**Background**

We supply petrol V8 engines of 5.7 litres that run to 5,000 rpm. They need a four-barrel carburetor with two small barrels for idling and cruising and two large ones for power. It must start a cold engine after one press of the pedal. We need 300,000 a year. This is a mid-priced part: cost matters in every piece, but so does long service.

**Goals**

- Rated air flow: 700 cubic feet a minute at 5 kPa depression.
- The large barrels stay shut for the first third of the throttle's travel.
- The engine pulls cleanly when the pedal is floored at 1,500 rpm.
- A floored pedal gives an extra shot of at least 2 cm³ of fuel.
- The choke opens partly once the engine fires, and full pedal clears a flooded engine.

**Constraints**

- Manifold: spread-bore face with 34.9 mm ports 68 mm apart and, 51 mm behind them, 57.2 mm ports 62 mm apart. Four 5/16 in bolts, 108 mm apart across, lie 38 mm ahead of the small ports and 105 mm behind. The ports are clear for 25 mm down. Beside its 130 mm wide pad the manifold lies 15 mm lower.
- Air cleaner: 130.2 mm opening, held by a central 1/4-20 stud, 31 mm behind the small ports. Outside a 142 mm circle its floor stands 25 mm above its seat.
- Fuel: 28 to 48 kPa, from the front, 5/8-18 inverted flare. Pass 90 L/h at 28 kPa; shut off at 48 kPa.
- Manifold vacuum reaches 80 kPa. Up to 3 cubic feet a minute of crankcase gas, and the canister's purge, enter through the carburetor and may lower its vacuum signals by 2 kPa at most.
- A bimetal coil on the manifold works the choke from the right. The pedal cable pulls on the left.
- Room: 270 mm long, 225 mm wide. Air cleaner seat at most 90 mm above the manifold face, and nothing above 130 mm.
- Dry mass: at most 4 kg.

The designer's answer:

**What the engine asks at its extremes**

Three cases size the carburetor. With the throttle shut, up to 80 kPa of vacuum hangs on the plates: 2,570 mm² × 0.08 MPa = 206 N on each large one. At full power the fuel valve must pass 90 L/h on only 28 kPa. The awkward case is a floored pedal at 1,500 rpm. The engine then draws 5.7 L / 2 × 25 rev/s = 71 L/s through 7,050 mm² of open bore. That is 10 m/s, or 60 Pa of velocity head.

**Getting fuel from a slow, wide bore**

Fuel must rise about 10 mm to a nozzle that doesn't drip, which takes 740 × 9.81 × 0.0098 = 71 Pa. Plain 57.2 mm bores therefore give no fuel in that third case. Fixed venturis of half the bore's area would double the speed there, but they would also halve the large barrels' area at full power, where 700 cubic feet a minute is already hard to reach.

I put an offset air valve above each large throttle plate instead. Its shaft lies 27.5 mm from the opening's rear edge and 16 mm from the front, so suction opens it against a light spring, as far as the engine can use. A cam on the shaft lifts two tapered rods in 3.4 mm orifices, so that fuel follows air. The cam raises its follower 3.0 mm at 29.5 mm from the pivot; the rods hang at 56.3 mm and rise 3.0 × 56.3 / 29.5 = 5.7 mm.

At idle, air leaking past the shut throttle plates would draw fuel from these nozzles. Two 8 mm vents in each air valve hold the depression near 50 Pa, by estimate.

**Large barrels late, on one pedal**

A link joins the throttle lever to a loose lever on the rear shaft. That lever turns 20° before the link's end meets the secondary lever's finger. With a 22.5 mm crank driving a 9.5 mm arm, the large plates stay shut for about 35° of the throttle's 80°, then open 72°.

**One float chamber among four bores**

A second chamber behind the large barrels would fit the length, but it adds a float, a needle, a seat and a level to set. One central chamber reaches all four jets directly.

The inlet seat is 3.2 mm, so 48 kPa lifts the needle with 0.39 N. The float's middle lies about 45 mm from its pin and the needle 5.5 mm, a gain of eight. At 0.93 mm lift the needle's cone leaves a 5.7 mm² ring. At 28 kPa and 8.7 m/s, with a discharge coefficient of 0.62, that passes 110 L/h. The float is closed-cell nitrile foam, which can't fill through a leak.

Fuel stands near 100 on the height scale where the manifold face is 45. The gaskets lie at 61.5 and 112. Each jet reaches its well through a plugged sump inside the bowl, so no fuel stands on either gasket.

**Cruise, power and the sudden pedal**

The small barrels have 31 mm venturis with boost venturis. Their 1.8 mm jets hold stepped rods. Vacuum keeps a piston down and a 1.1 mm step in each jet, leaving 1.6 mm². When vacuum falls, a spring lifts the piston and the 0.7 mm tip leaves about 2.1 mm².

Crankcase gas shares this vacuum gallery, so a channel of about 40 mm² opens it into each small bore. Three cubic feet a minute at 80 kPa vacuum swells to 7.1 L/s, or 89 m/s through both openings: ½ × 0.24 × 89² = 0.95 kPa.

The pump is 17.5 mm across with a 10.7 mm stroke. Its refill slot closes after 0.5 mm, leaving 240 mm² × 10.2 mm = 2.4 cm³.

**A choke that lets go in steps**

The engine's coil turns an intermediate shaft, whose inner lever shuts the offset choke plate through a rod. A stepped cam on the shaft, free to rise once the pedal is pressed, holds a fast idle. Once the engine fires, one vacuum capsule opens the choke 13° and a delayed one 23°. A tang on the throttle side pushes it 25° open at full pedal. The first capsule also damps the air valves, and a lockout lever holds them shut until the choke is nearly open.

**Three castings, many stampings**

At 300,000 a year, die casting pays for its tools and gives the cored passages.

- **Castings:** The bowl and air horn are zinc, which fills thin walls and fine detail. The throttle body sits on the hot manifold, where zinc creeps, so it is aluminium, bored after casting. All three need draft and passages that a straight drill or core can reach.
- **Plates and levers:** Steel strip, blanked and bent, one thickness for each piece. The large throttle plates are 1.5 mm. Across the screw holes, 1,250 N·mm on 18.9 mm³ gives 66 MPa on average. I estimate 150 MPa beside the screw heads; 1 mm sheet would see 2.25 times as much. DC01 is sure of only 140 MPa, so these plates must change to the cam follower's 1.5 mm S355 strip, which isn't in the model yet.
- **Shafts:** Steel bar or wire with milled flats, each with one lever staked on.
- **Jets, seat and needle:** Turned brass. Nozzles are cut brass tube.
- **Links and springs:** Bent and coiled wire. On plain wire the links' clips would hold by grip alone, and a link that drops off can jam the throttle open. Each clipped end of the 2.4 mm wire therefore has a groove, 1.5 mm across at its bottom, into which an E-clip snaps from the side.
- **Cams:** Moulded acetal, which runs dry on steel.

Screws, clips, spring pins, balls, cup plugs, filter, hoses and both capsules are bought.

**From the manifold face upward**

1. Fit the mixture needles, shafts, plates, springs and levers to the throttle body.
2. Press nozzles, nipples, plugs and idle tubes into the bowl, then screw it on from below over its gasket.
3. Fit the filter and inlet nut, then jets, check balls, seat, float, power piston and pump from above.
4. Build up the air horn with air valves, choke and lockout, and screw it down.
5. Build the choke unit on its bracket and screw it to the bowl.
6. Add hoses, metering rods, pump lever and links. Four push-in legs protect the plates on the bench and come out before fitting.

**Against the brief**

| Target | Verdict |
|---|---|
| 700 cubic feet a minute | Missed: I estimate about 650. The air valves' openings, 43.5 mm long over 57.2 mm bores, must grow before release until the whole passes 700 at 5 kPa on the flow bench, by estimate 700 / 650 = 1.08 times as much as now. Their rear corners already touch the air cleaner's neck, so the room is in front. There the lockout's post has to move, and the longer front side weakens the pull that opens the valves, so their balance and spring have to be worked out again |
| Large barrels shut for a third of travel | Met: 35° of 80° |
| Clean pull from 1,500 rpm | To be tested |
| 2 cm³ shot | Met: 2.4 cm³ |
| Cold start; choke opens on firing; flood clearing | 13°, then 23°; 25° at full pedal; to be tested |
| 90 L/h at 28 kPa | 110 L/h by calculation; to be tested |
| Shut-off at 48 kPa | To be tested; about 0.25 N in hand by estimate |
| 80 kPa vacuum | To be tested with large plates of S355, above all the plates and the rear shaft at their screws |
| Vacuum signal within 2 kPa | To be tested: one velocity head of crankcase gas is 0.95 kPa, and the purge, through a 1 mm hole, adds about 0.2 |
| Manifold clearances | Met: plates reach 20 of the 25 mm into the ports, levers swing 11 of the 15 mm below the face beside the pad |
| Connections | Met: bores 68 and 62 mm apart, the large ones 51 mm behind; bolts 108 mm apart, 38 mm ahead and 105 mm behind; 5/8-18 flare in front, coil lever on the right, cable eye on the left |
| Air cleaner | Met: 129.8 mm neck for the 130.2 mm opening, 1/4-20 thread; the pump lever outside the neck rises 18 of the 25 mm above the seat |
| Room | Met: 241 × 201 mm of 270 × 225, seat at 81 mm of 90, top at 118 mm of 130 |
| Mass | Met: 3.55 kg of 4 |
| Long service | Not shown: the steel shafts run straight in the castings, whose wear needs an endurance test |
| Cost | Not costed; to be priced before release |

Some weak spots stay open. Mixtures are calculated and need a flow bench. At 28 kPa the fuel stands about 4 mm lower than at 48 kPa, and at full flow up to 45 × sin 11° = 8.6 mm lower still; the jets have to be sized for that. The large barrels have no accelerating ports of their own and no baffle, so their first response rests on the wells and the damped air valves. If the engine stumbles at 1,500 rpm, such ports must be added. There is no ported vacuum tap. The missed air flow I don't accept. The model doesn't yet have the larger air valve openings: it still shows them 43.5 mm long.

design.py (build123d, millimetres) builds the pieces and their assembly, and ends with product, the parts list, where each made piece names the folder of its shop programs. Part 1 of 3:

FILE: design.py
"""Four-barrel downdraft carburetor. The inlet points to +x, the choke side is -y, the primary bores lie at x = 0."""
from collections import namedtuple
from functools import cache
from math import asin, atan2, cos, degrees, hypot, pi, radians, sin, tan

from build123d import *


X, Y, Z = Vector(1, 0, 0), Vector(0, 1, 0), Vector(0, 0, 1)
ADD, CUT, SIDES = Mode.ADD, Mode.SUBTRACT, (-1, 1)


def pair(x, y):
    return [(x, -y), (x, y)]


def polar(r, angle, about=(0, 0)):
    return about[0] + r * cos(radians(angle)), about[1] + r * sin(radians(angle))


# Levels and castings
BASE, FLANGE_TOP, BODY_TOP = 45, 51, 61.5
BOWL_BOTTOM, FLOOR, BOWL_TOP = 63, 68, 112
HORN_BOTTOM, DECK, EAR_TOP, RING_TOP, NECK_TOP = 113, 117, 122, 126, 129
WALL, DRAFT, BLEND, FACE_STOCK = 3, 1, 1.5, 0.5

# Bores and bolts
PRIMARY_D, PRIMARY_Y = 34.9, 34  # 1-3/8 in
SECONDARY_D, SECONDARY_X, SECONDARY_Y = 57.2, -51, 31  # 2-1/4 in
PRIMARIES, SECONDARIES = pair(0, PRIMARY_Y), pair(SECONDARY_X, SECONDARY_Y)
FRONT_BOLTS, REAR_BOLTS, BOLT_D, EAR_R = pair(38, 54), pair(-105, 54), 8.7, 9.5  # spread-bore flange, 5/16 in bolts
FRONT_SCREW, MID_SCREWS, SIDE_SCREWS, REAR_SCREWS = (61, 0), pair(-25, 57), pair(-68, 64), pair(-85, 14)
HORN_SCREWS, BOSS_R = [*MID_SCREWS, *SIDE_SCREWS, *REAR_SCREWS], 6
FRONT_SEAT = 126.5
BODY_SCREW_Z = 53

# Throttle body
BODY_FRONT, REAR_BOSS_TOP, NEEDLE_Z, PCV_D, PURGE_L = 41, 53, 50.5, 9.5, 30
NEAR_BOSS, FAR_BOSS, SECONDARY_BOSS = -58, 66, 63.5
CHANNEL, CHANNEL_TOP = (5, 12), 51  # leads the crankcase gas from the vacuum gallery into both primaries, under the plates' rising edges
STOP_LUG, STOP_EDGE = (-28, -23), 6  # wide open, the throttle lever's edge lies level on this lug, so far above the shaft

# Float bowl
BARREL_R, VENTURI_R, TUBE_R = 29.5, 18, 20.5
THROAT_R, THROAT_Z, BOOSTER_R, BOOSTER_Z = 15.5, 92, 4.8, 105  # 1-7/32 in venturis
NOSE, NOSE_HALF, SIDE = 58, 27, 66.5
INLET_Z, INLET_END, INLET_R, INLET_THREAD = 80, 82, 16.5, (22.2, 1.27)  # 7/8-20
CHOKE_CAVITY = (-17, 14, -63.5, -53.8)
SEAT_X, SEAT_Z, SEAT_THREAD, FLOAT_PIVOT, ARM_Z = 47.5, 90, (8, 1), (42, 101.5), 105.4
SEAL_T, SEAL_D, SEAL_RECESS = 1, 26, 0.6  # the washer under the inlet nut is centred in a recess; the needle seat's is as thick
SEAT_BOSS = SEAT_Z - SEAL_T
PISTON_X, PISTON_D, PISTON_Z, PISTON_L, PISTON_STROKE = 31, 8, 90, 25.1, 4
PISTON_FLOOR, PISTON_MOUTH, PISTON_ROOF, PISTON_PORT = 75, 110, 120, (32, 0)  # the bore's mouth stands 10 above the fuel
PRIMARY_JETS, SECONDARY_JETS, JET_Z, JET_THREAD = pair(21, 5), pair(-24.2, 5.2), 76, (6, 0.75)
MAIN_WELLS, SECONDARY_WELLS, WELL_FLOOR, BUSH_D, BUSH_L = pair(16.5, 17.5), pair(-17.5, 17), 66.5, 6, 5
IDLE_CHANNELS, RISERS, BALL_SEAT_Z, GROOVE_Z = pair(21, 24.5), pair(24.5, 32.5), 97, 110
# A plugged sump joins each jet to its well, and the pump to the far riser; a plugged drilling joins the risers
SUMPS, SUMP_D, SUMP_TOP, SUMP_ROOF = [*pair(17, 10.8), *pair(-19.6, 10.4), (28.2, 31.5)], 12, 69, 71.5
CROSS_HOLE, PLUG_D, PLUG_L = (27, -39, 68.8), 5, 3
PUMP, PUMP_D, PUMP_STROKE, STEM_D, STEM_TOP = (40, 33), 17.5, 10.7, 5, 133
CUP_Z, CUP_HUB, CUP_WEB, CUP_LIP, WASHER_T, COLLAR_Z = 89, 2.5, 1, 5, 1.2, 109
FRONT_PORT, REAR_PORT = (40, -37), SIDE_SCREWS[0]  # manifold vacuum for the capsules
NOZZLE_D, NOZZLE_L, NIPPLE_D, NIPPLE_L, IDLE_TUBE_D, IDLE_TUBE_L = 4, 26, 5, 18, 2.5, 34
SECONDARY_NOZZLE_D, SECONDARY_NOZZLE_Z, SECONDARY_RISE, BLEED_DEPTH = 5, 104.5, 15, 1
IDLE_LUG, IDLE_SCREW_Z = (30, 36), 78

# Air horn
RING_X, NECK_R, NECK_BORE, LEDGE_R = -31, 64.9, 63.6, 68.8  # a 5-1/8 in air cleaner drops over the neck on to the ledge
STUD_TOP, STUD_THREAD = 134, (6.35, 1.27)  # 1/4-20 air cleaner stud, in the middle of the neck
TOWER, TOWER_TOP, TOWER_LIP = (-18, 14.5, 44.5), 153, 143.5
VENT_X, VENT_D, VENT_L, VENT_TOP = 20.5, 9, 27, 163
POST_X, POST_TOP, FIN_TOP, SHIELD_Y = -90, 147, 137, -77
AIR_OPENING = (-78.5, -35, 6, 56)  # the air presses on the long rear side
TENSION_SCREW = (68, 110.5)  # its y and z; it winds up the air valves' spring

# Shafts, as (x, z). Angles count anticlockwise as seen from the choke side; a flat faces the angle given.
THROTTLE, SECONDARY, AIR_VALVE = (0, 53.5), (SECONDARY_X, 53.5), (SECONDARY_X, 119)
CHOKE, INTERMEDIATE, HANGER_PIVOT, PUMP_PIVOT = (-10, 145), (-5, 83), (-80.5, 135), (18, 131)
LOCKOUT_PIVOT, LOCKOUT_POST = (-34, 139), (50.7, 56)
THICK_SHAFT, THIN_SHAFT, PLAY, PIN_D, PIN_L = 8, 6, 0.06, 2.5, 16
FAST_IDLE, WIDE_OPEN, LOST_MOTION, CHOKE_OPEN, AIR_OPEN = 4, 76, 20, 65, 75  # travel; the choke is drawn shut, on fast idle
DOWN, CHOKE_FLAT = 270, 75
SEAT_ANGLE, IDLE, PLATE_PLAY = 9, 1, 0.08  # the throttle plates shut at a slant
PRIMARY_FLAT, SECONDARY_FLAT = DOWN + SEAT_ANGLE + IDLE + FAST_IDLE, DOWN + SEAT_ANGLE
LEVER_T, THIN_T, PLATE_T, WIRE_D, EYE_D = 2, 1.5, 1, 2.4, 2.7
SECONDARY_T = 1.5  # the large throttle plates bear the full manifold vacuum
STUB = 0.5 + WIRE_D  # a link's end stands so far beyond its lever: a diameter past the clip
CLIP_D, CLIP_T, GROOVE_D, GROOVE_W = 4.25, 0.4, 1.5, 0.44  # the links' E-clips and their grooves

# Planes of the linkages: each lever's face that looks toward +y
LEVER_Y, ROD_Y, ACTUATOR_Y = 74.5, 70, 72.3
CHOKE_LEVER_Y, CHOKE_ROD_Y, CAM_Y, FAST_LEVER_Y, BRACKET_Y, COIL_LEVER_Y, CAPSULE_Y = -49.6, -53.4, -68.5, -75, -78, -84.5, -96
LOWER_LEVER_Y, AIR_LEVER_Y, FOLLOWER_Y, PUMP_EAR_Y = -58, SHIELD_Y - 3.6, -1.45, 64
FAST_FOLLOWER_Y, FAST_SCREW_Y, LOCKOUT_Y = -73.2, -70.5, LOCKOUT_POST[0] - 0.3
HANGER_Z, HANGER_T = 141, 1.2
BRACKET_SCREW = (-4, 107)

# Pins of the linkages
PUMP_CRANK, PUMP_ARM = (10, -10), (26, 190)
LINK_CRANK, ACTUATOR_ARM = (22.5, -10), (9.5, 42)
UPPER_ARM, LOWER_ARM, CHOKE_STOP, CHOKE_LOBE, BREAK_ARM = (13, 72), (11.5, 55), (9, 25), 3.8, (11, 250)
AIR_ARM, AIR_SLOT_END, AIR_RIM = (14.8, 110), (12, 46), 4
FRONT_MOUNT, FRONT_TILT, FRONT_REACH, FRONT_STROKE = (35.5, 78), -35, 20, 14
REAR_MOUNT, REAR_TILT, REAR_REACH, REAR_STROKE = (-61, 78), 180, 17, 4
CRACK_OPEN, PULL_OFF = 13, 23  # the front capsule opens the choke so far as the engine fires, the delayed rear one further
MOUNT_SCREWS = pair(0, 11.5)
STEP_ANGLE, STEPS = 247, ((20, 10), (19.6, 36), (19.2, 54), (18, 73))  # fast idle cam: radius, and the fall at which it ends
UNLOADER_POST, UNLOADER_TANG, UNLOADER_W = (15, 292), (19, 17), 5
STOP_PIN_ANGLE, AIR_PIN_ANGLE, PIN_REACH = -20, -4, 12
CAM_PIN_ANGLE, CAM_PIN_REACH, CHOKE_PIN_ANGLE, CHOKE_PIN_REACH = 100, 12.5, 245, 13.5  # they lift the cam and the lockout
SCREW_SPRING_L = 8
TIGHT = 0.05  # the interference of what is pressed in

Hole = namedtuple("Hole", "at along d depth tap pitch tap_depth ream", defaults=(0, 0, 0, 0))
Shaft = namedtuple("Shaft", "d start end flats holes staked")
Coil = namedtuple("Coil", "wire outer coils free fitted")
Torsion = namedtuple("Torsion", "wire r turns way leg hook preload")
COARSE = {3: 0.5, 4: 0.7, 5: 0.8, 6: 1}


# ---------------------------------------------------------------- features
def side(at, y, angle=0):
    """The place of a lever on the axis at (x, z): its sketch is seen from the choke side."""
    return Pos(at[0], y, at[1]) * Plane.XZ.location * Rot(0, 0, angle)


def on_shaft(at, flat):
    return Pos(at[0], 0, at[1]) * Rot(0, 90 - flat, 0)


def xyz(at, y):
    return Vector(at[0], y, at[1])


def facing(at, way):
    return Plane(at, z_dir=way).location


def slope(start, end, angle):
    """The direction from start toward end in plan, rising by angle."""
    return (Vector(end) - Vector(start)).normalized() * cos(radians(angle)) + Z * sin(radians(angle))


def tapped(at, along, d, length, pitch=0):
    pitch = pitch or COARSE[d]
    return Hole(at, along, round((d - pitch) * 20) / 20, length + 2 * pitch, d, pitch, length)


def reamed(at, along, d, depth):
    return Hole(at, along, d - 0.2, depth, ream=d)


def drill(holes):
    """Holes that end in the drill's point."""
    tools = []
    for hole in holes:
        r = (hole.ream or hole.d) / 2
        mouth = [(hole.tap / 2, 0), (hole.tap / 2, hole.tap_depth), (r, hole.tap_depth)] if hole.tap else [(r, 0)]
        tools.append(facing(hole.at, hole.along) * revolved([(0, 0), *mouth, (r, hole.depth), (0, hole.depth + 0.6 * r)]))
    if tools:
        add(tools, mode=CUT)


def revolved(profile):
    return Solid.revolve(Face(Wire.make_polygon([(r, 0, z) for r, z in profile])), 360, Axis.Z)


def lathe(profile, places=((0, 0),), mode=ADD):
    """A closed profile of (r, z), revolved about upright axes."""
    add([Pos(*p) * revolved(profile) for p in places], mode=mode)


def turned(profile, holes=()):
    with BuildPart() as part:
        lathe(profile)
        drill(holes)
    return part.part


def tube(outer, inner, length):
    return turned([(inner / 2, 0), (outer / 2, 0), (outer / 2, length), (inner / 2, length)])


def barbed(outer, inner, length, at=0):
    """A tube that is pressed in, lower end first; the casting closes behind the barb, which begins at that height."""
    r = outer / 2
    outside = [(r - 0.15, 0)] * (at > 0) + [(r - 0.15, at), (r, at + 1), (r - 0.12, at + 1), (r - 0.12, at + 2), (r, at + 2), (r, length)]
    part = turned([(inner / 2, 0), *outside, (inner / 2, length)])
    part.ground = outside, inner
    return part


def block(x0, x1, y0, y1, r=0, mode=ADD):
    with Locations(((x0 + x1) / 2, (y0 + y1) / 2)):
        RectangleRounded(x1 - x0, y1 - y0, r, mode=mode) if r else Rectangle(x1 - x0, y1 - y0, mode=mode)


def discs(places, r, mode=ADD):
    with Locations(*places):
        Circle(r, mode=mode)


def sector(r, start, end):
    arc = Edge.make_three_point_arc(polar(r, start), polar(r, (start + end) / 2), polar(r, end))
    add(upward(Wire([arc, Edge.make_line(arc @ 1, (0, 0)), Edge.make_line((0, 0), arc @ 0)])))


def spun(corners, angle):
    """Corners (x, y, radius), turned about the origin."""
    return [(*polar(y, angle + 90, polar(x, angle)), r) for x, y, r in corners]


def bar(a, b, width, mode=ADD):
    SlotCenterPoint((Vector(a) + Vector(b)) / 2, b, width, mode=mode)


def outline(corners, mode=ADD):
    """A polygon of corners (x, y, radius)."""
    with BuildLine() as line:
        FilletPolyline([c[:2] for c in corners], radius=[c[2] for c in corners], close=True)
    add(upward(line.wire()), mode=mode)


def upward(wire):
    face = Face(wire)
    return face if face.normal_at().Z > 0 else -face


def blend(plan, r=BLEND):
    """The outlines of a sketch with their inside corners rounded; with a negative r, their outside corners."""
    return Sketch([upward(face.outer_wire().offset_2d(r).offset_2d(-r)) for face in plan.faces()])


def d_hole(d, flat, angle):
    """The hole that keys a lever on a shaft's flat."""
    add(Rot(0, 0, angle) * (Face(Wire.make_circle(d / 2)) - Pos(flat + 0.02 + d / 2, 0) * Face.make_rect(d, d)), mode=CUT)


def drafted(plan, z0, z1, mode=ADD, draft=DRAFT):
    """A plan raised or sunk from z0, narrowing toward z1."""
    for face in plan.faces():
        prism = Solid.extrude(Pos(0, 0, z0) * face, Z * (z1 - z0))
        walls = prism.faces() - prism.faces().filter_by(Plane.XY)
        add(prism.draft(walls, Plane((0, 0, z0), z_dir=Z * (z1 - z0)), draft), mode=mode)


def posts(places, r, z0, z1, mode=ADD, draft=DRAFT):
    """Round bosses or cored holes from z0, narrowing toward z1."""
    lathe([(0, z0), (r, z0), (r - abs(z1 - z0) * tan(radians(draft)), z1), (0, z1)], places, mode)


def rib(x0, x1, y0, y1, z0, z1, r=1, mode=ADD, draft=DRAFT):
    with BuildSketch() as plan:
        block(x0, x1, *sorted((y0, y1)), r)
    drafted(plan, z0, z1, mode, draft)


def shave(corners, y0, y1):
    """Cuts a side profile of (x, z) through from y0 to y1."""
    add(Solid.extrude(Face(Wire.make_polygon([xyz(c, y0) for c in corners])), Y * (y1 - y0)), mode=CUT)


def allowance(t, angle=90):
    """The flat length of a bend whose inside radius is the thickness."""
    return radians(abs(angle)) * 1.38 * t


def fold(base, t, bends):
    """The solids of a face and its flanges. A flange's own bends follow its angle."""
    solids = []
    for a, b, angle, *further in bends:
        a, b = Vector(a), Vector(b)
        along = (b - a).normalized()
        across, lap = along.cross(Z) * allowance(t, angle), along * 0.1
        zone = Face(Wire.make_polygon([a - lap, b + lap, b + lap + across, a - lap + across]))
        flange, base = (base - zone).faces().sort_by(lambda face: face.distance_to((a + b) / 2 + across))
        axis = Axis(a + Z * (2 * t if angle > 0 else -t), along * -angle)
        solids.append(Solid.revolve(Face(Wire.make_polygon([a, b, b + Z * t, a + Z * t])), abs(angle), axis))
        solids += [solid.translate(-across).rotate(axis, abs(angle)) for solid in fold(flange, t, further)]
    return [*solids, Solid.extrude(base, Z * t)]


def folded(flat, t, *bends, holes=()):
    """Sheet from its blank. A bend (a, b, angle) begins on the line from a to b."""
    with BuildPart() as part:
        add(fold(flat.face(), t, bends))
        drill(holes)
    part.part.blank = flat.face(), t, [bend[:3] for outer in bends for bend in (*outer[3:], outer)], holes
    return part.part


def swept(points, d, r):
    with BuildLine() as path:
        FilletPolyline(points, radius=r)
    return Solid.sweep(Face(Wire.make_circle(d / 2, Plane(points[0], z_dir=Vector(points[1]) - Vector(points[0])))), path.wire())


def link(points, d=WIRE_D, r=3, name=""):
    """Wire bent through its corner points. A named link is grooved for its clips."""
    wire = swept(points, d, r)
    with BuildPart() as part:
        add(wire)
        for rod, at, y, _ in CLIPS:
            if rod == name:
                groove = revolved([(GROOVE_D / 2, 0), (d, 0), (d, GROOVE_W), (GROOVE_D / 2, GROOVE_W)])
                add(side(at, y + (GROOVE_W - CLIP_T) / 2) * groove, mode=CUT)
    part.part.corners = [Vector(p) for p in points], d, r
    return part.part


# ---------------------------------------------------------------- throttle body
def leg_seat(spring, axis):
    """The height of the lug on which a torsion spring's straight leg lies."""
    return axis[1] - spring.r - spring.wire / 2


THROTTLE_SPRING = Torsion(1.4, 6, 8 + 14.5 / 360, -1, 12, 5.6, 84)
SECONDARY_SPRING = Torsion(1, 5.5, 4 + 310 / 360, 1, 14, 5, 55)
AIR_SPRING = Torsion(0.6, 4, 5 + 302.5 / 360, 1, 11, 6, 90)
ASSIST_SPRING = Torsion(0.5, 4, 6, 1, 26, 3, 70)  # helps the engine's coil to shut the choke against its own weight
STOP_LUG_TOP = polar(PIN_REACH - 0.25, STOP_PIN_ANGLE, SECONDARY)[1] - PIN_D / 2 * cos(radians(STOP_PIN_ANGLE))
PCV, PURGE = (BODY_FRONT + 4.5, -3, 52), (BODY_FRONT + 2.5, 14, 54)
BODY_HOLES = [
    *[Hole((*p, BODY_TOP), -Z, 3, BODY_TOP - NEEDLE_Z) for p in IDLE_CHANNELS],
    *[Hole((*p, BODY_TOP), -Z, 3, 6) for p in (PISTON_PORT, FRONT_PORT)],
    Hole((*REAR_PORT, BODY_TOP), -Z, 3, 17),
    *[Hole((*p, BODY_TOP), -Z, 5.5, 10) for p in MID_SCREWS],
    *[Hole((*p, BODY_TOP), -Z, BOLT_D, 18) for p in FRONT_BOLTS + REAR_BOLTS],
    *[Hole((BODY_FRONT, y, NEEDLE_Z), -X, 3.3, 21.5, 4, 0.7, 15) for _, y in IDLE_CHANNELS],
    *[Hole((20, y, NEEDLE_Z), -X, 2, 8) for _, y in IDLE_CHANNELS],  # idle ports
    *[Hole((13.5, y, 58), slope((0, 0), (1, 0), -25), 1.5, 8) for _, y in IDLE_CHANNELS],  # off-idle ports above the shut plates
    reamed(PCV, -X, PCV_D, 11.5),
    reamed(PURGE, -X, NIPPLE_D, 5),
    Hole(Vector(PURGE) - X * 5, -X, 1, 5),  # meters the canister's purge
    *[reamed(xyz(axis, 67 * s), Y * -s, THICK_SHAFT, depth) for axis in (THROTTLE, SECONDARY) for s, depth in ((1, 100), (-1, 36))],
]


@cache
def body_plan():
    with BuildSketch() as plan:
        discs(SECONDARIES, BARREL_R + WALL)
        discs(PRIMARIES, TUBE_R + 1)
        block(-45, BODY_FRONT, -30, 30)
        for s in SIDES:
            block(8, 46, *sorted((29.5 * s, 44 * s)), 3)
            block(35, 41, *sorted((40 * s, 52 * s)))
        discs(FRONT_BOLTS, 8.5)
        for screw, barrel in zip(MID_SCREWS, SECONDARIES):
            bar(barrel, screw, 15)
        bar(SECONDARIES[0], REAR_PORT, 10)
    return plan.sketch


@cache
def cast_throttle_body():
    foot = BASE - FACE_STOCK
    with BuildSketch() as flange:
        half = [(-86, 18, 6), (-104, 36, 8), (-116, 44, 6), (-116, 64.5, 8), (-20, 62, 4), (-14, 57, 4), (37, 57, 0.5)]
        outline([*half, *[(x, -y, r) for x, y, r in half[::-1]]])
    with BuildSketch() as gallery:  # manifold vacuum
        block(-36, BODY_FRONT - 5, -20.5, 20.5)
        discs(SECONDARIES, BARREL_R + WALL, CUT)
        discs(PRIMARIES, TUBE_R + 1, CUT)
    with BuildSketch() as grooves:
        bar((14, FRONT_PORT[1]), (28, FRONT_PORT[1]), 4)
        bar(REAR_PORT, (-61.5, -51.5), 4)
    with BuildPart() as body:
        drafted(blend(body_plan()), foot, BODY_TOP)
        drafted(flange, foot, FLANGE_TOP)
        for s in SIDES:
            rib(-94, -62, 57.5 * s, 61.5 * s, foot, 58)
            rib(-94, -90, 30 * s, 61 * s, foot, 57)
        posts(pair(-72, 56), 2.2, foot, 57.8)
        posts(REAR_BOLTS, 8.5, foot, REAR_BOSS_TOP)
        rib(-6, 6, NEAR_BOSS, FAR_BOSS, foot, BODY_TOP - 1)
        rib(SECONDARY_X - 6, SECONDARY_X + 6, -SECONDARY_BOSS - 2, SECONDARY_BOSS + 0.5, foot, BODY_TOP - 1)
        rib(BODY_FRONT - 2, PCV[0], PCV[1] - 7, PCV[1] + 7, foot, BODY_TOP - 2, 2, draft=0.5)
        rib(BODY_FRONT - 2, PURGE[0], PURGE[1] - 4.5, PURGE[1] + 4.5, foot, BODY_TOP - 2.5, 1.5, draft=0.5)
        rib(-16, -4, -62, -52, foot, leg_seat(THROTTLE_SPRING, THROTTLE))
        rib(SECONDARY_X - 17, SECONDARY_X - 8, 58, 67, foot, leg_seat(SECONDARY_SPRING, SECONDARY))
        rib(SECONDARY_X + 8, -29, -73, -58, foot, STOP_LUG_TOP, 2)
        rib(*STOP_LUG, 60, LEVER_Y + 0.8, foot, THROTTLE[1] + STOP_EDGE)
        posts(PRIMARIES, PRIMARY_D / 2 - 0.3, foot, BODY_TOP, CUT, 0.6)
        posts(SECONDARIES, SECONDARY_D / 2 - 0.3, foot, BODY_TOP, CUT, 0.6)
        drafted(blend(gallery, -BLEND), foot, BODY_TOP - WALL, CUT, 2)
        rib(*CHANNEL, -PRIMARY_Y, PRIMARY_Y, foot, CHANNEL_TOP, BLEND, CUT, 3)
        for s in SIDES:
            rib(21.5, 38, 28.5 * s, 41 * s, foot, BODY_TOP - WALL, 2.5, CUT, 2)
            rib(33, 43, 33 * s, 40 * s, foot, BODY_TOP - WALL, 2.5, CUT, 2)
        rib(-3, 3, 56, 61, foot, THROTTLE[1] + 2, 1.5, CUT, 2)
        drafted(grooves, foot, BASE + 2, CUT, 3)
        posts([REAR_PORT], 1.3, foot, 59, CUT)
        posts(MID_SCREWS, 5.3, foot, BODY_SCREW_Z, CUT, 2)
        posts(FRONT_BOLTS + REAR_BOLTS, BOLT_D / 2 - 0.2, foot, BODY_TOP, CUT)
    return body.part

def make_throttle_body():
    with BuildPart() as body:
        add(cast_throttle_body())
        split(bisect_by=Plane.XY.offset(BASE))
        posts(PRIMARIES, PRIMARY_D / 2, BASE, BODY_TOP, CUT, 0)
        posts(SECONDARIES, SECONDARY_D / 2, BASE, BODY_TOP, CUT, 0)
        drill(BODY_HOLES)
    return body.part


# ---------------------------------------------------------------- float bowl
MAIN_NOZZLES = [Plane(Vector(*p, BOOSTER_Z + 2.5) - slope(w, p, 45) * (NOZZLE_L + 2), z_dir=slope(w, p, 45)) for w, p in zip(MAIN_WELLS, PRIMARIES)]
SECONDARY_NOZZLES = [Plane(Vector(*w, SECONDARY_NOZZLE_Z) + slope(w, p, SECONDARY_RISE) * 2, z_dir=slope(w, p, SECONDARY_RISE))
                     for w, p in zip(SECONDARY_WELLS, SECONDARIES)]
FRONT_WAY, REAR_WAY = slope((0, 0), (1, -1), -30), slope((0, 0), (-1, -1), 35)

NIPPLES = [Plane(Vector(*FRONT_PORT, 90) + FRONT_WAY * 2, z_dir=FRONT_WAY), Plane(Vector(*REAR_PORT, 90) + REAR_WAY * 2, z_dir=REAR_WAY)]
PLUGS = [Plane((*RISERS[0], BOWL_BOTTOM)), Plane(CROSS_HOLE, z_dir=Y)]
SIDE_BOSS = (-54.5, 105)
BOWL_HOLES = [
    *[reamed((*p, BOWL_TOP), -Z, BUSH_D, BOWL_TOP - GROOVE_Z + BUSH_L) for p in MAIN_WELLS],
    *[Hole((14.5, y, 94), slope((0, 0), (1, 0), 50), 1, 13.5) for _, y in RISERS],  # pump jets
    *[Hole((*p, THROAT_Z + 2.5), -Z, 1.1, 3.5) for p in IDLE_CHANNELS],  # idle restrictions
    *[Hole((*p, BOWL_TOP), -Z, 5, BOWL_TOP - BALL_SEAT_Z, 6, 1, 8) for p in RISERS],
    Hole((*PISTON_PORT, BOWL_BOTTOM), Z, 2.5, PISTON_FLOOR - BOWL_BOTTOM + 1),
    *[reamed((*p, BOWL_BOTTOM), Z, SUMP_D, PLUG_L + 0.2) for p in SUMPS],
    *[reamed(p.origin, p.z_dir, PLUG_D, PLUG_L + 0.6) for p in PLUGS],
    Hole(PLUGS[1].origin, Y, 4, 25),
    Hole(PLUGS[1].offset(25).origin, Y, 3, 41.5),
    Hole(xyz(SIDE_BOSS, -69), Y, 2.5, 5),
    *[reamed(p.origin + p.z_dir * NOZZLE_L, -p.z_dir, NOZZLE_D, NOZZLE_L + 4) for p in MAIN_NOZZLES],
    *[reamed(p.origin + p.z_dir * NOZZLE_L, -p.z_dir, SECONDARY_NOZZLE_D, NOZZLE_L + 1) for p in SECONDARY_NOZZLES],
    *[Hole(Vector(*p, 106.5) + slope(p, w, 0) * 17, slope(p, w, -50), 1, 7.5) for p, w in zip(PRIMARIES, MAIN_WELLS)],  # main air bleeds
    *[reamed(p.origin + p.z_dir * 9, -p.z_dir, NIPPLE_D, 10) for p in NIPPLES],
    reamed((*PUMP, BOWL_TOP), -Z, PUMP_D, 40),
    reamed((PISTON_X, 0, PISTON_MOUTH), -Z, PISTON_D, PISTON_MOUTH - PISTON_Z + PISTON_STROKE),
    Hole((NOSE + 3, 0, INLET_Z), -X, 6, 14),
    tapped((INLET_END, 0, INLET_Z), -X, INLET_THREAD[0], 14, INLET_THREAD[1]),
    tapped((SEAT_X, 0, SEAT_BOSS), -Z, SEAT_THREAD[0], 7.2, SEAT_THREAD[1]),
    *[tapped((*p, JET_Z), -Z, JET_THREAD[0], 7, JET_THREAD[1]) for p in PRIMARY_JETS + SECONDARY_JETS],
    *[tapped((*p, BOWL_TOP), -Z, 5, 12.5) for p in (FRONT_SCREW, *HORN_SCREWS)],
    *[tapped((*p, BOWL_BOTTOM), Z, 5, 11.5) for p in MID_SCREWS],
    tapped(xyz(BRACKET_SCREW, BRACKET_Y), Y, 5, 11.2),
    tapped((IDLE_LUG[1], LEVER_Y - 1, IDLE_SCREW_Z), -X, 4, 7.5),
    reamed(xyz(INTERMEDIATE, -SIDE), Y, THICK_SHAFT, 5),
]


@cache
def bowl_plan():
    with BuildSketch() as plan:
        discs(SECONDARIES, BARREL_R + WALL)
        discs(PRIMARIES, TUBE_R)
        block(-46, 10, -22, 22)
        block(10, NOSE, -NOSE_HALF, NOSE_HALF, 5)
        for x, y in RISERS:
            bar((x, y), (x, y / 2), 2 * BOSS_R)
        discs(SUMPS[-1:], SUMP_D / 2 + WALL)
        block(CROSS_HOLE[0] - 5.5, FRONT_PORT[0], CROSS_HOLE[1] - 0.5, 0, 2)
        discs([PUMP], PUMP_D / 2 + WALL + 0.5)
        discs(FRONT_BOLTS, 8.5)
        discs([FRONT_PORT], 5.5)
        block(38, 42, -50, 50)
        block(CHOKE_CAVITY[0] - WALL, CHOKE_CAVITY[1] + WALL, -SIDE, CHOKE_CAVITY[3] + WALL, 4)
        block(CHOKE_CAVITY[0] - WALL, 0, -55, -45)
        for screw, barrel in zip(MID_SCREWS + SIDE_SCREWS[:1], SECONDARIES + SECONDARIES[:1]):
            bar(barrel, screw, 2 * BOSS_R)
    return plan.sketch


def short_bosses():
    for screw, barrel in zip(REAR_SCREWS + SIDE_SCREWS[1:], SECONDARIES + SECONDARIES[1:]):
        bar(barrel, screw, 2 * BOSS_R)


def front_boss():
    outline([(NOSE - 2.8, -8, 0.5), (FRONT_SCREW[0] + BOSS_R, -6, 5.5), (FRONT_SCREW[0] + BOSS_R, 6, 5.5), (NOSE - 2.8, 8, 0.5)])


def bracket_core():
    return Solid.make_cone(1.6, 2.4, 45, Plane(xyz(BRACKET_SCREW, 0.5 - SIDE), z_dir=-Y))


def sump_cores():
    return [Solid.make_cone(SUMP_D / 2 - 0.3, SUMP_D / 2 - 0.5, SUMP_TOP - BOWL_BOTTOM, Plane((*p, BOWL_BOTTOM))) for p in SUMPS]


@cache
def bowl_face():
    with BuildSketch() as plan:
        add(bowl_plan())
        discs(FRONT_BOLTS, EAR_R)
        short_bosses()
        front_boss()
    return plan.sketch


@cache
def cast_float_bowl():
    cavity_floor = polar(CHOKE_STOP[0], CHOKE_STOP[1] - CHOKE_OPEN, INTERMEDIATE)[1] - CHOKE_LOBE  # stops the open choke
    with BuildSketch() as chamber:
        block(-37, 30, -17, 17)
        block(20, NOSE - WALL, WALL - NOSE_HALF, NOSE_HALF - WALL)
        block(22, 34, -26.5, 26.5)
        block(29.7, 38, -33, 0)
        discs(SECONDARIES, BARREL_R + WALL, CUT)
        discs(PRIMARIES, TUBE_R, CUT)
        discs(MAIN_WELLS, 5, CUT)
        discs(SECONDARY_WELLS + IDLE_CHANNELS, 4.6, CUT)
        discs([PUMP], PUMP_D / 2 + WALL, CUT)
        for s in SIDES:
            block(FLOAT_PIVOT[0] - 3.2, FLOAT_PIVOT[0] + 3.2, *sorted((13.5 * s, 30 * s)), 1, CUT)
    with BuildSketch() as secondary_wells:  # wide, so that they hold fuel for the moment when the air valves open
        for well, end in zip(SECONDARY_WELLS, pair(-18.4, 21.2)):
            bar(well, end, 5.2)
    with BuildSketch() as idle_grooves:
        for well, channel in zip(MAIN_WELLS, IDLE_CHANNELS):
            bar(well, channel, 4.4)
    with BuildSketch() as fill_slot:
        bar((45, 28), (49, 20), 4)
    with BuildSketch() as crotch:
        outline([(-20, -39.5, 1), (-22.5, -52, 1.5), (-11.5, -53, 1.2)])
    with BuildSketch() as rear_bosses:
        short_bosses()
    with BuildSketch() as nose_boss:
        front_boss()
    with BuildPart() as bowl:
        drafted(blend(bowl_plan()), BOWL_TOP, BOWL_BOTTOM)
        drafted(rear_bosses, BOWL_TOP, 95)
        drafted(nose_boss, BOWL_TOP, FRONT_SEAT - 25)
        posts(FRONT_BOLTS, EAR_R, BOWL_TOP, BOWL_TOP - WALL)
        rib(40, NOSE - 4, -NOSE_HALF - 2, -NOSE_HALF + 1, BOWL_TOP, 102.5, 0.5)  # the bead's top is filled up to the parting
        add(Solid.make_cylinder(2.7, NOSE - 45, Plane((40.5, 0.9 - NOSE_HALF, 102.5), z_dir=X)))
        rib(SIDE_BOSS[0] - 3.5, SIDE_BOSS[0] + 3.5, -69, -61, BOWL_TOP, SIDE_BOSS[1] - 3.5)
        rib(BRACKET_SCREW[0] - 5, BRACKET_SCREW[0] + 5, BRACKET_Y, 2 - SIDE, BOWL_TOP, 102, draft=0.5)
        rib(*IDLE_LUG, 57, LEVER_Y + 4, BOWL_TOP, IDLE_SCREW_Z - 5)
        add(Solid.make_cone(INLET_R + 0.3, INLET_R - 0.2, INLET_END + SEAL_RECESS - NOSE + 2, Plane((NOSE - 2, 0, INLET_Z), z_dir=X)))
        drafted(blend(chamber, -BLEND), BOWL_TOP, FLOOR, CUT)
        rib(*CHOKE_CAVITY, BOWL_TOP, cavity_floor, 2, CUT, 0.5)
        rib(*CHOKE_CAVITY[:3], CHOKE_CAVITY[3] - 1, BOWL_BOTTOM, cavity_floor - WALL, 2, CUT, 2)
        # A pad keeps the lower choke lever on its shaft
        rib(INTERMEDIATE[0] - 4, INTERMEDIATE[0] + 2, LOWER_LEVER_Y + 0.5, CHOKE_CAVITY[3] + 1, cavity_floor - 1, 85.5)
        drafted(crotch, BOWL_BOTTOM, BOWL_TOP - WALL, CUT, 0.5)
        posts(SUMPS, SUMP_D / 2 + 2.2, FLOOR - 1, SUMP_ROOF)
        rib(CROSS_HOLE[0] - 6, CROSS_HOLE[0] + 4.3, -35, 28, FLOOR - 1, SUMP_ROOF + 1.5)
        posts(PRIMARY_JETS + SECONDARY_JETS, 5.6, FLOOR - 1, JET_Z)
        posts([(PISTON_X, 0)], 6.7, FLOOR - 1, PISTON_MOUTH)
        posts([(SEAT_X, 0)], 6.2, FLOOR - 1, SEAT_BOSS)
        rib(PISTON_X + 4, SEAT_X, -2.5, 2.5, FLOOR - 1, SEAT_BOSS - 1)
        rib(SEAT_X, NOSE - 1, -4.8, 4.8, FLOOR - 1, INLET_Z + 6)
        lathe([(0, BOWL_BOTTOM), (SECONDARY_D / 2, BOWL_BOTTOM), (BARREL_R, BOWL_TOP), (0, BOWL_TOP)], SECONDARIES, CUT)
        lathe([(0, BOWL_BOTTOM), (PRIMARY_D / 2, BOWL_BOTTOM), (THROAT_R, THROAT_Z), (THROAT_R + 0.5, 98), (VENTURI_R - 0.3, 106),
               (VENTURI_R, BOWL_TOP), (0, BOWL_TOP)], PRIMARIES, CUT)
        for _, y in PRIMARIES:  # boost venturis on two vanes
            rib(-1.2, 1.2, y - 17, y + 17, THROAT_Z, 101, 0.5)
        posts(PRIMARIES, 7.7, THROAT_Z, BOOSTER_Z + 5)
        lathe([(0, THROAT_Z), (6, THROAT_Z), (BOOSTER_R, BOOSTER_Z), (5.8, BOOSTER_Z + 5), (0, BOOSTER_Z + 5)], PRIMARIES, CUT)
        posts([PUMP], PUMP_D / 2 - 0.2, BOWL_TOP, FLOOR, CUT)
        drafted(fill_slot, BOWL_TOP, CUP_Z - CUP_LIP - 0.5, CUT)
        posts([(PISTON_X, 0)], 3.7, PISTON_MOUTH, PISTON_FLOOR, CUT)
        posts([(SEAT_X, 0)], 3.2, SEAT_BOSS, INLET_Z - 1, CUT, 2)
        rib(44, 54, -2.3, 2.3, BOWL_BOTTOM, 74, 2, CUT, 2)
        rib(FLOAT_PIVOT[0] - 1.15, FLOAT_PIVOT[0] + 1.15, -18.2, 18.2, BOWL_TOP, FLOAT_PIVOT[1] - 1, 0.5, CUT, 0.5)
        posts(FRONT_BOLTS, 5.2, BOWL_TOP, BOWL_BOTTOM, CUT)
        posts(MAIN_WELLS, 2.75, BOWL_TOP, WELL_FLOOR, CUT, 0.5)
        drafted(secondary_wells, BOWL_TOP, WELL_FLOOR, CUT, 0.5)
        for x, y in SECONDARY_WELLS:  # air bleeds from the float chamber
            rib(x - 0.75, x + 0.75, y, y / 2, BOWL_TOP, BOWL_TOP - BLEED_DEPTH, 0.5, CUT)
        add(sump_cores(), mode=CUT)
        posts(PRIMARY_JETS + SECONDARY_JETS, 2.3, JET_Z, SUMP_TOP - 1.5, CUT)
        posts(RISERS, 2.3, BOWL_TOP, BALL_SEAT_Z, CUT)
        posts(RISERS, 2, BOWL_BOTTOM, BALL_SEAT_Z, CUT, 0.5)
        posts(IDLE_CHANNELS, 1.95, BOWL_BOTTOM, THROAT_Z, CUT, 0.5)
        posts(IDLE_CHANNELS, 1.95, BOWL_TOP, THROAT_Z + 2.5, CUT, 0.5)
        posts([FRONT_PORT, REAR_PORT], 2.4, BOWL_BOTTOM, 91.5, CUT, 0.7)
        posts([(-41, 0)], 1.8, BOWL_BOTTOM, 82, CUT)
        rib(24.7, 28.5, -26, 22, BOWL_BOTTOM, BOWL_BOTTOM + 1.8, 1.5, CUT, 2)  # a dry groove thins the floor under the cross hole
        posts([PISTON_PORT], 1.8, BOWL_BOTTOM, PISTON_FLOOR - 2, CUT)
        posts([FRONT_PORT], 2.6, BOWL_TOP, 94, CUT)
        posts(SIDE_SCREWS + REAR_SCREWS, 1.85, BOWL_TOP, 97.5, CUT)
        posts([FRONT_SCREW], 1.85, BOWL_TOP, 104, CUT)
        posts(MID_SCREWS, 1.9, BOWL_BOTTOM, 86, CUT, 0.7)
        posts(MID_SCREWS, 1.9, BOWL_TOP, 89, CUT, 0.7)
        drafted(idle_grooves, BOWL_TOP, GROOVE_Z, CUT)
        add(bracket_core(), mode=CUT)
        recess = [(0, -SEAL_RECESS), (SEAL_D / 2 + 0.2, -SEAL_RECESS), (SEAL_D / 2 + 0.1, 0)]
        add(facing((INLET_END, 0, INLET_Z), -X) * revolved([*recess, (10.2, 0), (9.6, 22), (2.7, 22), (2.5, 29.5), (0, 29.5)]), mode=CUT)
    return bowl.part


def make_float_bowl():
    with BuildPart() as bowl:
        add(cast_float_bowl())
        drill(BOWL_HOLES)
    return bowl.part


# ---------------------------------------------------------------- air horn
IDLE_BLEEDS = pair(19, 21)
TENSION_LUG, HANGER_SLOT = (AIR_VALVE[0] + 8.5, AIR_VALVE[0] + 15), HANGER_PIVOT[0] - 4.5
HORN_HOLES = [
    *[Hole((*p, HORN_BOTTOM), Z, 2, 5) for p in IDLE_BLEEDS],
    *[Hole((*p, HORN_BOTTOM), Z, 3.5, 5) for p in SECONDARY_JETS],
    reamed((*PUMP, EAR_TOP), -Z, STEM_D + 0.1, 11),
    reamed((VENT_X, 0, TOWER_LIP), -Z, VENT_D, TOWER_LIP - VENT_TOP + VENT_L),
    tapped((RING_X, 0, STUD_TOP), -Z, STUD_THREAD[0], 13, STUD_THREAD[1]),
    tapped((TENSION_LUG[1], *TENSION_SCREW), -X, 4, 8.2),
    *[reamed(xyz(CHOKE, 50 * s), Y * -s, THIN_SHAFT, 8) for s in SIDES],
    reamed(xyz(LOCKOUT_PIVOT, LOCKOUT_POST[1]), -Y, PIN_D, 7),
    reamed(xyz(AIR_VALVE, SHIELD_Y), Y, THIN_SHAFT, 78),
    reamed(xyz(AIR_VALVE, 67), -Y, THIN_SHAFT, 68),
    reamed(xyz(HANGER_PIVOT, -9), Y, PIN_D, 18),
    reamed(xyz(PUMP_PIVOT, LEVER_Y), -Y, PIN_D, 12),
]


def tower_outline(grow):
    rear, front, half = TOWER[0] - grow, TOWER[1] + grow, TOWER[2] + grow
    outline([(rear, -half, 3 + grow), (front, -half, 17.5 + grow), (front, half, 17.5 + grow), (rear, half, 3 + grow)])


def air_opening(grow, middle, front_r=13):
    rear, front, inner, outer = AIR_OPENING
    rear, front, half = rear - grow, front + grow, (outer - inner) / 2 + grow
    outline([(rear, middle - half, 24.5 + grow), (front, middle - half, front_r), (front, middle + half, front_r),
             (rear, middle + half, 24.5 + grow)])


def mouth_cores():
    """They flare the choke tower's foot to the full width of each venturi's mouth."""
    return [Pos(*p) * revolved([(0, HORN_BOTTOM), (VENTURI_R, HORN_BOTTOM), (VENTURI_R - 0.1, DECK), (10, 134.5), (0, 134.5)]) for p in PRIMARIES]


def shaft_cores():
    """The tapered pins that core the air valve's bearings from both sides."""
    return [Solid.make_cone(2.3, 3.5, 60, Plane(xyz(AIR_VALVE, (AIR_OPENING[3] - 1) * s), z_dir=Y * s)) for s in SIDES]

@cache
def cast_air_horn():
    with BuildSketch() as deck:
        add(bowl_face())
        discs([(RING_X, 0)], LEDGE_R + 0.6)
        block(-15, 42, -63, 63, 6)
        block(PUMP_PIVOT[0] - 6, PUMP_PIVOT[0] + 6, 50, LEVER_Y - 1, 2)
        block(*TENSION_LUG, 60, 77, 2)  # stops the air valves
    with BuildSketch() as tower:
        tower_outline(2.5)
    with BuildSketch() as throat:
        tower_outline(0)
    with BuildSketch() as openings:
        for _, y in SECONDARIES:
            air_opening(0.1, y)
    with BuildSketch() as cover:
        block(38.5, NOSE - 0.3, 0.3 - NOSE_HALF, NOSE_HALF - 3, 4)
        block(35, 45, -12, 12, 1)
    with BuildSketch() as webs:
        bar((19, -44), (31, -50), 3)
        bar((40.3, -48), (40.3, -24), 3)
    with BuildSketch() as rod_slot:
        outline([(-19, -53.6, 1), (-3, -53.2, 1), (-3, -56.6, 1), (-12.5, -60.4, 4), (-19, -61.4, 1)])
    with BuildPart() as horn:
        drafted(blend(deck), HORN_BOTTOM, DECK)
        drafted(webs, DECK, RING_TOP - 0.5)
        lathe([(0, EAR_TOP), (EAR_R, EAR_TOP), (2 * EAR_R, RING_TOP), (0, RING_TOP)], FRONT_BOLTS[:1], CUT)
        lathe([(NECK_BORE - 0.2, DECK), (LEDGE_R + 0.2, DECK), (LEDGE_R, RING_TOP), (NECK_R, RING_TOP), (NECK_R - 0.1, NECK_TOP),
               (NECK_BORE, NECK_TOP)], [(RING_X, 0)])
        posts(FRONT_BOLTS, EAR_R - 0.1, DECK, EAR_TOP)
        for s in SIDES:
            rib(-10, 36, 59.8 * s, 62.8 * s, DECK, RING_TOP)
            shave([(6, RING_TOP), (30, EAR_TOP), (40, EAR_TOP), (40, RING_TOP + 1), (6, RING_TOP + 1)], 59 * s, 64 * s)
        posts(pair(4, 59), 1.8, DECK, RING_TOP - 0.5)
        rib(-18, 4, -66.2, -61, DECK, RING_TOP)
        rib(-7, 1.5, -63.4, -60.4, HORN_BOTTOM, RING_TOP - WALL, 1.2, CUT, 2)
        drafted(cover, DECK, RING_TOP - 1)
        posts([FRONT_SCREW], BOSS_R - 0.4, DECK, FRONT_SEAT)
        posts([PUMP], 5.5, DECK, EAR_TOP)
        for x0, x1, y in ((39, 53, 16), (41, 48, 4)):  # pointed fins
            rib(x0, x1, y, y + 3, RING_TOP - 2, FIN_TOP)
            shave([(x0 - 0.5, RING_TOP - 1), (x1, FIN_TOP + 0.5), (x0 - 0.5, FIN_TOP + 0.5)], y - 1, y + 4)
        rib(PUMP_PIVOT[0] - 4.4, PUMP_PIVOT[0] + 4.4, PUMP_EAR_Y + 0.2, LEVER_Y - LEVER_T - 0.2, DECK, PUMP_PIVOT[1] + 4.5, 1.5)
        drafted(tower, DECK, TOWER_TOP)
        lathe([(0, DECK), (VENTURI_R + 2.2, DECK), (11, 137.5), (0, 137.5)], PRIMARIES)
        rib(CHOKE[0] - 5, CHOKE[0] + 5, CHOKE_LEVER_Y - 0.3, LOCKOUT_Y - THIN_T - 0.4, DECK, CHOKE[1] + 5)
        rib(-25, -17, -50.5, -42.5, DECK, CHOKE[1], 1.5)
        rib(LOCKOUT_PIVOT[0] - 3.6, LOCKOUT_PIVOT[0] + 3.6, LOCKOUT_POST[0] - 0.3, LOCKOUT_POST[1] + 0.3, DECK, LOCKOUT_PIVOT[1] + 3.5)
        shave([(-3, TOWER_TOP), (5, TOWER_LIP), (20, TOWER_LIP), (20, TOWER_TOP + 1), (-3, TOWER_TOP + 1)], -56, 56)
        rib(15, 25.5, -13.5, 13.5, DECK, TOWER_LIP - 0.5, 2.5)
        posts([(VENT_X, 0)], 7.3, DECK, TOWER_LIP)
        drafted(throat, TOWER_TOP, DECK, CUT)
        add(mouth_cores(), mode=CUT)
        rib(24, 39, -11.5, 11.5, DECK, PISTON_ROOF + 2.5)
        rib(22, 39.5, -9, 9, HORN_BOTTOM, PISTON_ROOF, 1, CUT)
        rib(17.2, 23.2, -11, 11, HORN_BOTTOM, 138, 1.5, CUT)
        rib(41.8, NOSE - WALL, 3 - NOSE_HALF, NOSE_HALF - 6, HORN_BOTTOM, RING_TOP - 4, 2.5, CUT, 2)
        rib(38, 45, -9, 9, HORN_BOTTOM, RING_TOP - 4.5, 2, CUT, 2)
        posts([PUMP], 2.2, EAR_TOP, HORN_BOTTOM, CUT)
        posts([(RING_X, 0)], 5.6, DECK, STUD_TOP)
        posts([(RING_X, 0)], 2.3, STUD_TOP, 120, CUT)
        posts([(POST_X, 0)], 5.3, DECK, POST_TOP)
        rib(RING_X - NECK_BORE - 1, POST_X + 1, -5.5, 5.5, DECK, NECK_TOP - 0.3, 0.5)
        rib(POST_X, HANGER_PIVOT[0] + 4.2, -8, 7, DECK, POST_TOP - 1, 2.5)
        rib(HANGER_SLOT, HANGER_PIVOT[0] + 6, FOLLOWER_Y - 2, FOLLOWER_Y + 0.5, POST_TOP, 126, 0.5, CUT, 0.5)
        rib(-85.5, -80, 1.6, 4.6, POST_TOP, 126, 1, CUT)
        rib(POST_X - 4, HANGER_PIVOT[0] + 0.5, -3.2, 3.2, HORN_BOTTOM, 124, 2, CUT, 2)
        posts([(POST_X, 0)], 2.4, POST_TOP, 126.5, CUT)
        rib(-72, -37, SHIELD_Y, SHIELD_Y + 3.4, HORN_BOTTOM, 139)
        shave([(-41, 139), (-36.5, 130), (-36.5, 140), (-41, 140)], SHIELD_Y - 1, SHIELD_Y + 4)
        for end in (polar(AIR_ARM[0], AIR_ARM[1] + AIR_OPEN, AIR_VALVE)[1] - AIR_RIM, HORN_BOTTOM - 2.5):
            rib(-71, -62, AIR_LEVER_Y - 1.8, SHIELD_Y + 3, HORN_BOTTOM, end)  # stops the open air valves
        rib(AIR_VALVE[0] - 5, AIR_VALVE[0] + 5, SHIELD_Y + 1, FAR_BOSS + 0.5, HORN_BOTTOM, 123.7)
        rib(*TENSION_LUG, TENSION_SCREW[0] - 4.2, TENSION_SCREW[0] + 4.2, HORN_BOTTOM, TENSION_SCREW[1] - 4.2)
        drafted(openings, NECK_TOP, HORN_BOTTOM, CUT, 0.5)
        rib(AIR_VALVE[0] - 7, AIR_VALVE[0] + 10, -3.5, 3.5, 124, 114.2, 0.5, CUT)
        add(shaft_cores(), mode=CUT)
        drafted(rod_slot, NECK_TOP, HORN_BOTTOM, CUT, 0.5)
        posts([FRONT_SCREW], 2.95, FRONT_SEAT, HORN_BOTTOM, CUT)
        posts(HORN_SCREWS, 2.85, DECK, HORN_BOTTOM, CUT)
        posts(FRONT_BOLTS, 4.5, EAR_TOP, HORN_BOTTOM, CUT)
    return horn.part


def make_air_horn():
    with BuildPart() as horn:
        add(cast_air_horn())
        drill(HORN_HOLES)
    return horn.part


# ---------------------------------------------------------------- gaskets
def make_body_gasket():
    with BuildSketch() as flat:
        add(blend(body_plan()))
        discs(PRIMARIES, PRIMARY_D / 2, CUT)
        discs(SECONDARIES, SECONDARY_D / 2, CUT)
        discs(FRONT_BOLTS, 4.5, CUT)
        discs(MID_SCREWS, 2.75, CUT)
        discs([*IDLE_CHANNELS, PISTON_PORT, FRONT_PORT, REAR_PORT], 1.55, CUT)
    return folded(flat, BOWL_BOTTOM - BODY_TOP)


def make_horn_gasket():
    with BuildSketch() as flat:
        add(blend(bowl_face()))
        discs(PRIMARIES, VENTURI_R - 0.1, CUT)
        discs(SECONDARIES, BARREL_R - 0.2, CUT)
        discs(FRONT_BOLTS, 5, CUT)
        discs([FRONT_SCREW, *HORN_SCREWS], 2.75, CUT)
        discs([PUMP], 3.5, CUT)
        discs(IDLE_BLEEDS, 1.55, CUT)
        discs(SECONDARY_JETS, 2, CUT)
        block(17, 37, -10, 10, 3, CUT)
        block(CHOKE_CAVITY[0], 9, CHOKE_CAVITY[2] + 0.2, CHOKE_CAVITY[3], 2, CUT)
    return folded(flat, HORN_BOTTOM - BOWL_TOP)


# ---------------------------------------------------------------- shafts and plates
KEY, THIN_KEY, HEAD_T = 2.8, 2, 0.8  # the flats that key the levers, from the axis; a staked head's thickness
PRIMARY_SCREWS, SECONDARY_SCREWS, AIR_SCREWS, CHOKE_SCREWS = 9, 18, 16, 32  # from each plate's middle


def plate_seats(bores, d, t=PLATE_T):
    return [(y - d / 2 - 0.1, y + d / 2 + 0.1, -t / 2) for _, y in bores]


def plate_taps(middles, reach, seat):
    return [tapped((0, y + reach * s, seat), -Z, 3, 6) for y in middles for s in SIDES]


def pin_hole(y, flat, angle):
    way = Vector(sin(radians(flat - angle)), 0, cos(radians(flat - angle)))
    return reamed(Y * y + way * 4.5, -way, PIN_D, 10)


STOP_PIN_Y, AIR_PIN_Y, CAM_PIN_Y, CHOKE_PIN_Y = -70.5, 74.5, -75.2, LOCKOUT_Y - THIN_T / 2
PRIMARY_SHAFT = Shaft(THICK_SHAFT, FAST_LEVER_Y - LEVER_T + 0.2, LEVER_Y,
                      [(FAST_LEVER_Y - 5, FAST_LEVER_Y, KEY), *plate_seats(PRIMARIES, PRIMARY_D), (LEVER_Y - LEVER_T, LEVER_Y + 5, KEY)],
                      [*plate_taps((-PRIMARY_Y, PRIMARY_Y), PRIMARY_SCREWS, -PLATE_T / 2), tapped(Y * (FAST_LEVER_Y - LEVER_T + 0.2), Y, 4, 9)], 1)
SECONDARY_SHAFT = Shaft(THICK_SHAFT, -74, LEVER_Y, [*plate_seats(SECONDARIES, SECONDARY_D, SECONDARY_T), (LEVER_Y - LEVER_T, LEVER_Y + 5, KEY)],
                        [*plate_taps((-SECONDARY_Y, SECONDARY_Y), SECONDARY_SCREWS, -SECONDARY_T / 2),
                         pin_hole(STOP_PIN_Y, SECONDARY_FLAT, STOP_PIN_ANGLE)], 1)
AIR_SHAFT = Shaft(THIN_SHAFT, AIR_LEVER_Y - THIN_T, 78.5, [(AIR_LEVER_Y - 5, AIR_LEVER_Y, THIN_KEY), (-AIR_OPENING[3] - 0.2, 82, THIN_KEY)],
                  [*plate_taps((-SECONDARY_Y, SECONDARY_Y), AIR_SCREWS, THIN_KEY), pin_hole(AIR_PIN_Y, DOWN, AIR_PIN_ANGLE)], -1)
CHOKE_SHAFT = Shaft(THIN_SHAFT, CHOKE_LEVER_Y - THIN_T, 54, [(CHOKE_LEVER_Y - 5, CHOKE_LEVER_Y, THIN_KEY), (-TOWER[2], TOWER[2], THIN_KEY)],
                    [*plate_taps((0,), CHOKE_SCREWS, THIN_KEY), pin_hole(CHOKE_PIN_Y, CHOKE_FLAT, CHOKE_PIN_ANGLE)], -1)
INTERMEDIATE_SHAFT = Shaft(THICK_SHAFT, COIL_LEVER_Y - LEVER_T, LOWER_LEVER_Y + 0.2,
                           [(COIL_LEVER_Y - 5, COIL_LEVER_Y, THIN_KEY), (LOWER_LEVER_Y - THIN_T - 0.1, LOWER_LEVER_Y + 5, 3)],
                           [pin_hole(CAM_PIN_Y, CHOKE_FLAT, CAM_PIN_ANGLE)], -1)
SHOULDER_Y = BRACKET_Y + 0.2


def shaft(spec, neck=None, blank=False):
    """A shaft along y with its flats toward +z. neck: (diameter, y) of a thinner start. The blank is not yet staked."""
    d = neck[0] if neck else spec.d
    head = Cylinder(d / 2 + 0.7, HEAD_T, mode=Mode.PRIVATE)
    key = spec.flats[-1 if spec.staked > 0 else 0][2]
    r = (d - PLAY) / 2
    tail = round(head.volume / (r * r * (pi / 2 + asin(key / r)) + key * (r * r - key * key) ** 0.5), 1) * blank
    start, end = spec.start - tail * (spec.staked < 0), spec.end + tail * (spec.staked > 0)
    with BuildPart() as part:
        steps = [(r, neck[1]), ((spec.d - PLAY) / 2, neck[1])] if neck else []
        add(facing((0, 0, 0), Y) * revolved([(0, start), (r, start), *steps, ((spec.d - PLAY) / 2, end), (0, end)]))
        for y0, y1, height in spec.flats:
            add(Solid.make_box(10, y1 - y0, 10, Plane((-5, y0, height))), mode=CUT)
        drill(spec.holes)
        if not blank:
            add(facing(Y * ((end if spec.staked > 0 else start) + spec.staked * HEAD_T / 2), Y) * head)
    return part.part


def make_primary_shaft(blank=False):
    return shaft(PRIMARY_SHAFT, blank=blank)


def make_secondary_shaft(blank=False):
    return shaft(SECONDARY_SHAFT, blank=blank)


def make_air_valve_shaft(blank=False):
    return shaft(AIR_SHAFT, blank=blank)


def make_choke_shaft(blank=False):
    return shaft(CHOKE_SHAFT, blank=blank)


def make_intermediate_shaft(blank=False):
    return shaft(INTERMEDIATE_SHAFT, (THIN_SHAFT, SHOULDER_Y), blank)


def butterfly(bore, screws, t=PLATE_T):
    """A round blank whose rim is ground at the slant at which it shuts."""
    r = (bore - PLATE_PLAY) / 2
    with BuildSketch() as flat:
        Circle(round(r / cos(radians(SEAT_ANGLE)) + t / 2 * tan(radians(SEAT_ANGLE)) + 0.04, 2))
        discs(pair(0, screws), 1.7, CUT)
    with BuildPart() as plate:
        add(blank := folded(flat, t))
        with Locations(Pos(0, 0, t / 2) * Rot(0, SEAT_ANGLE, 0)):
            Cylinder(r, bore, mode=Mode.INTERSECT)
    plate.part.blank = blank.blank
    return plate.part


def make_primary_plate():
    return butterfly(PRIMARY_D, PRIMARY_SCREWS)


def make_secondary_plate():
    return butterfly(SECONDARY_D, SECONDARY_SCREWS, SECONDARY_T)


def make_air_valve():  # its front corners are cut back to swing past the bearings
    with BuildSketch() as flat:
        air_opening(-0.25, 0, 15)
        discs(pair(AIR_VALVE[0] + 8.5, 6.5), 4, CUT)  # vents: the shut throttle's leak draws no fuel from the nozzle
        discs(pair(AIR_VALVE[0], AIR_SCREWS), 1.7, CUT)
    return folded(flat, PLATE_T)


def make_choke_plate():
    rear, front, half = -8.4, 24.1, TOWER[2] - 0.7
    with BuildSketch() as flat:
        outline([(rear, -half, 3), (front, -half, 18.5), (front, half, 18.5), (rear, half, 3)])
        discs(pair(0, CHOKE_SCREWS), 1.7, CUT)
    return folded(flat, PLATE_T)
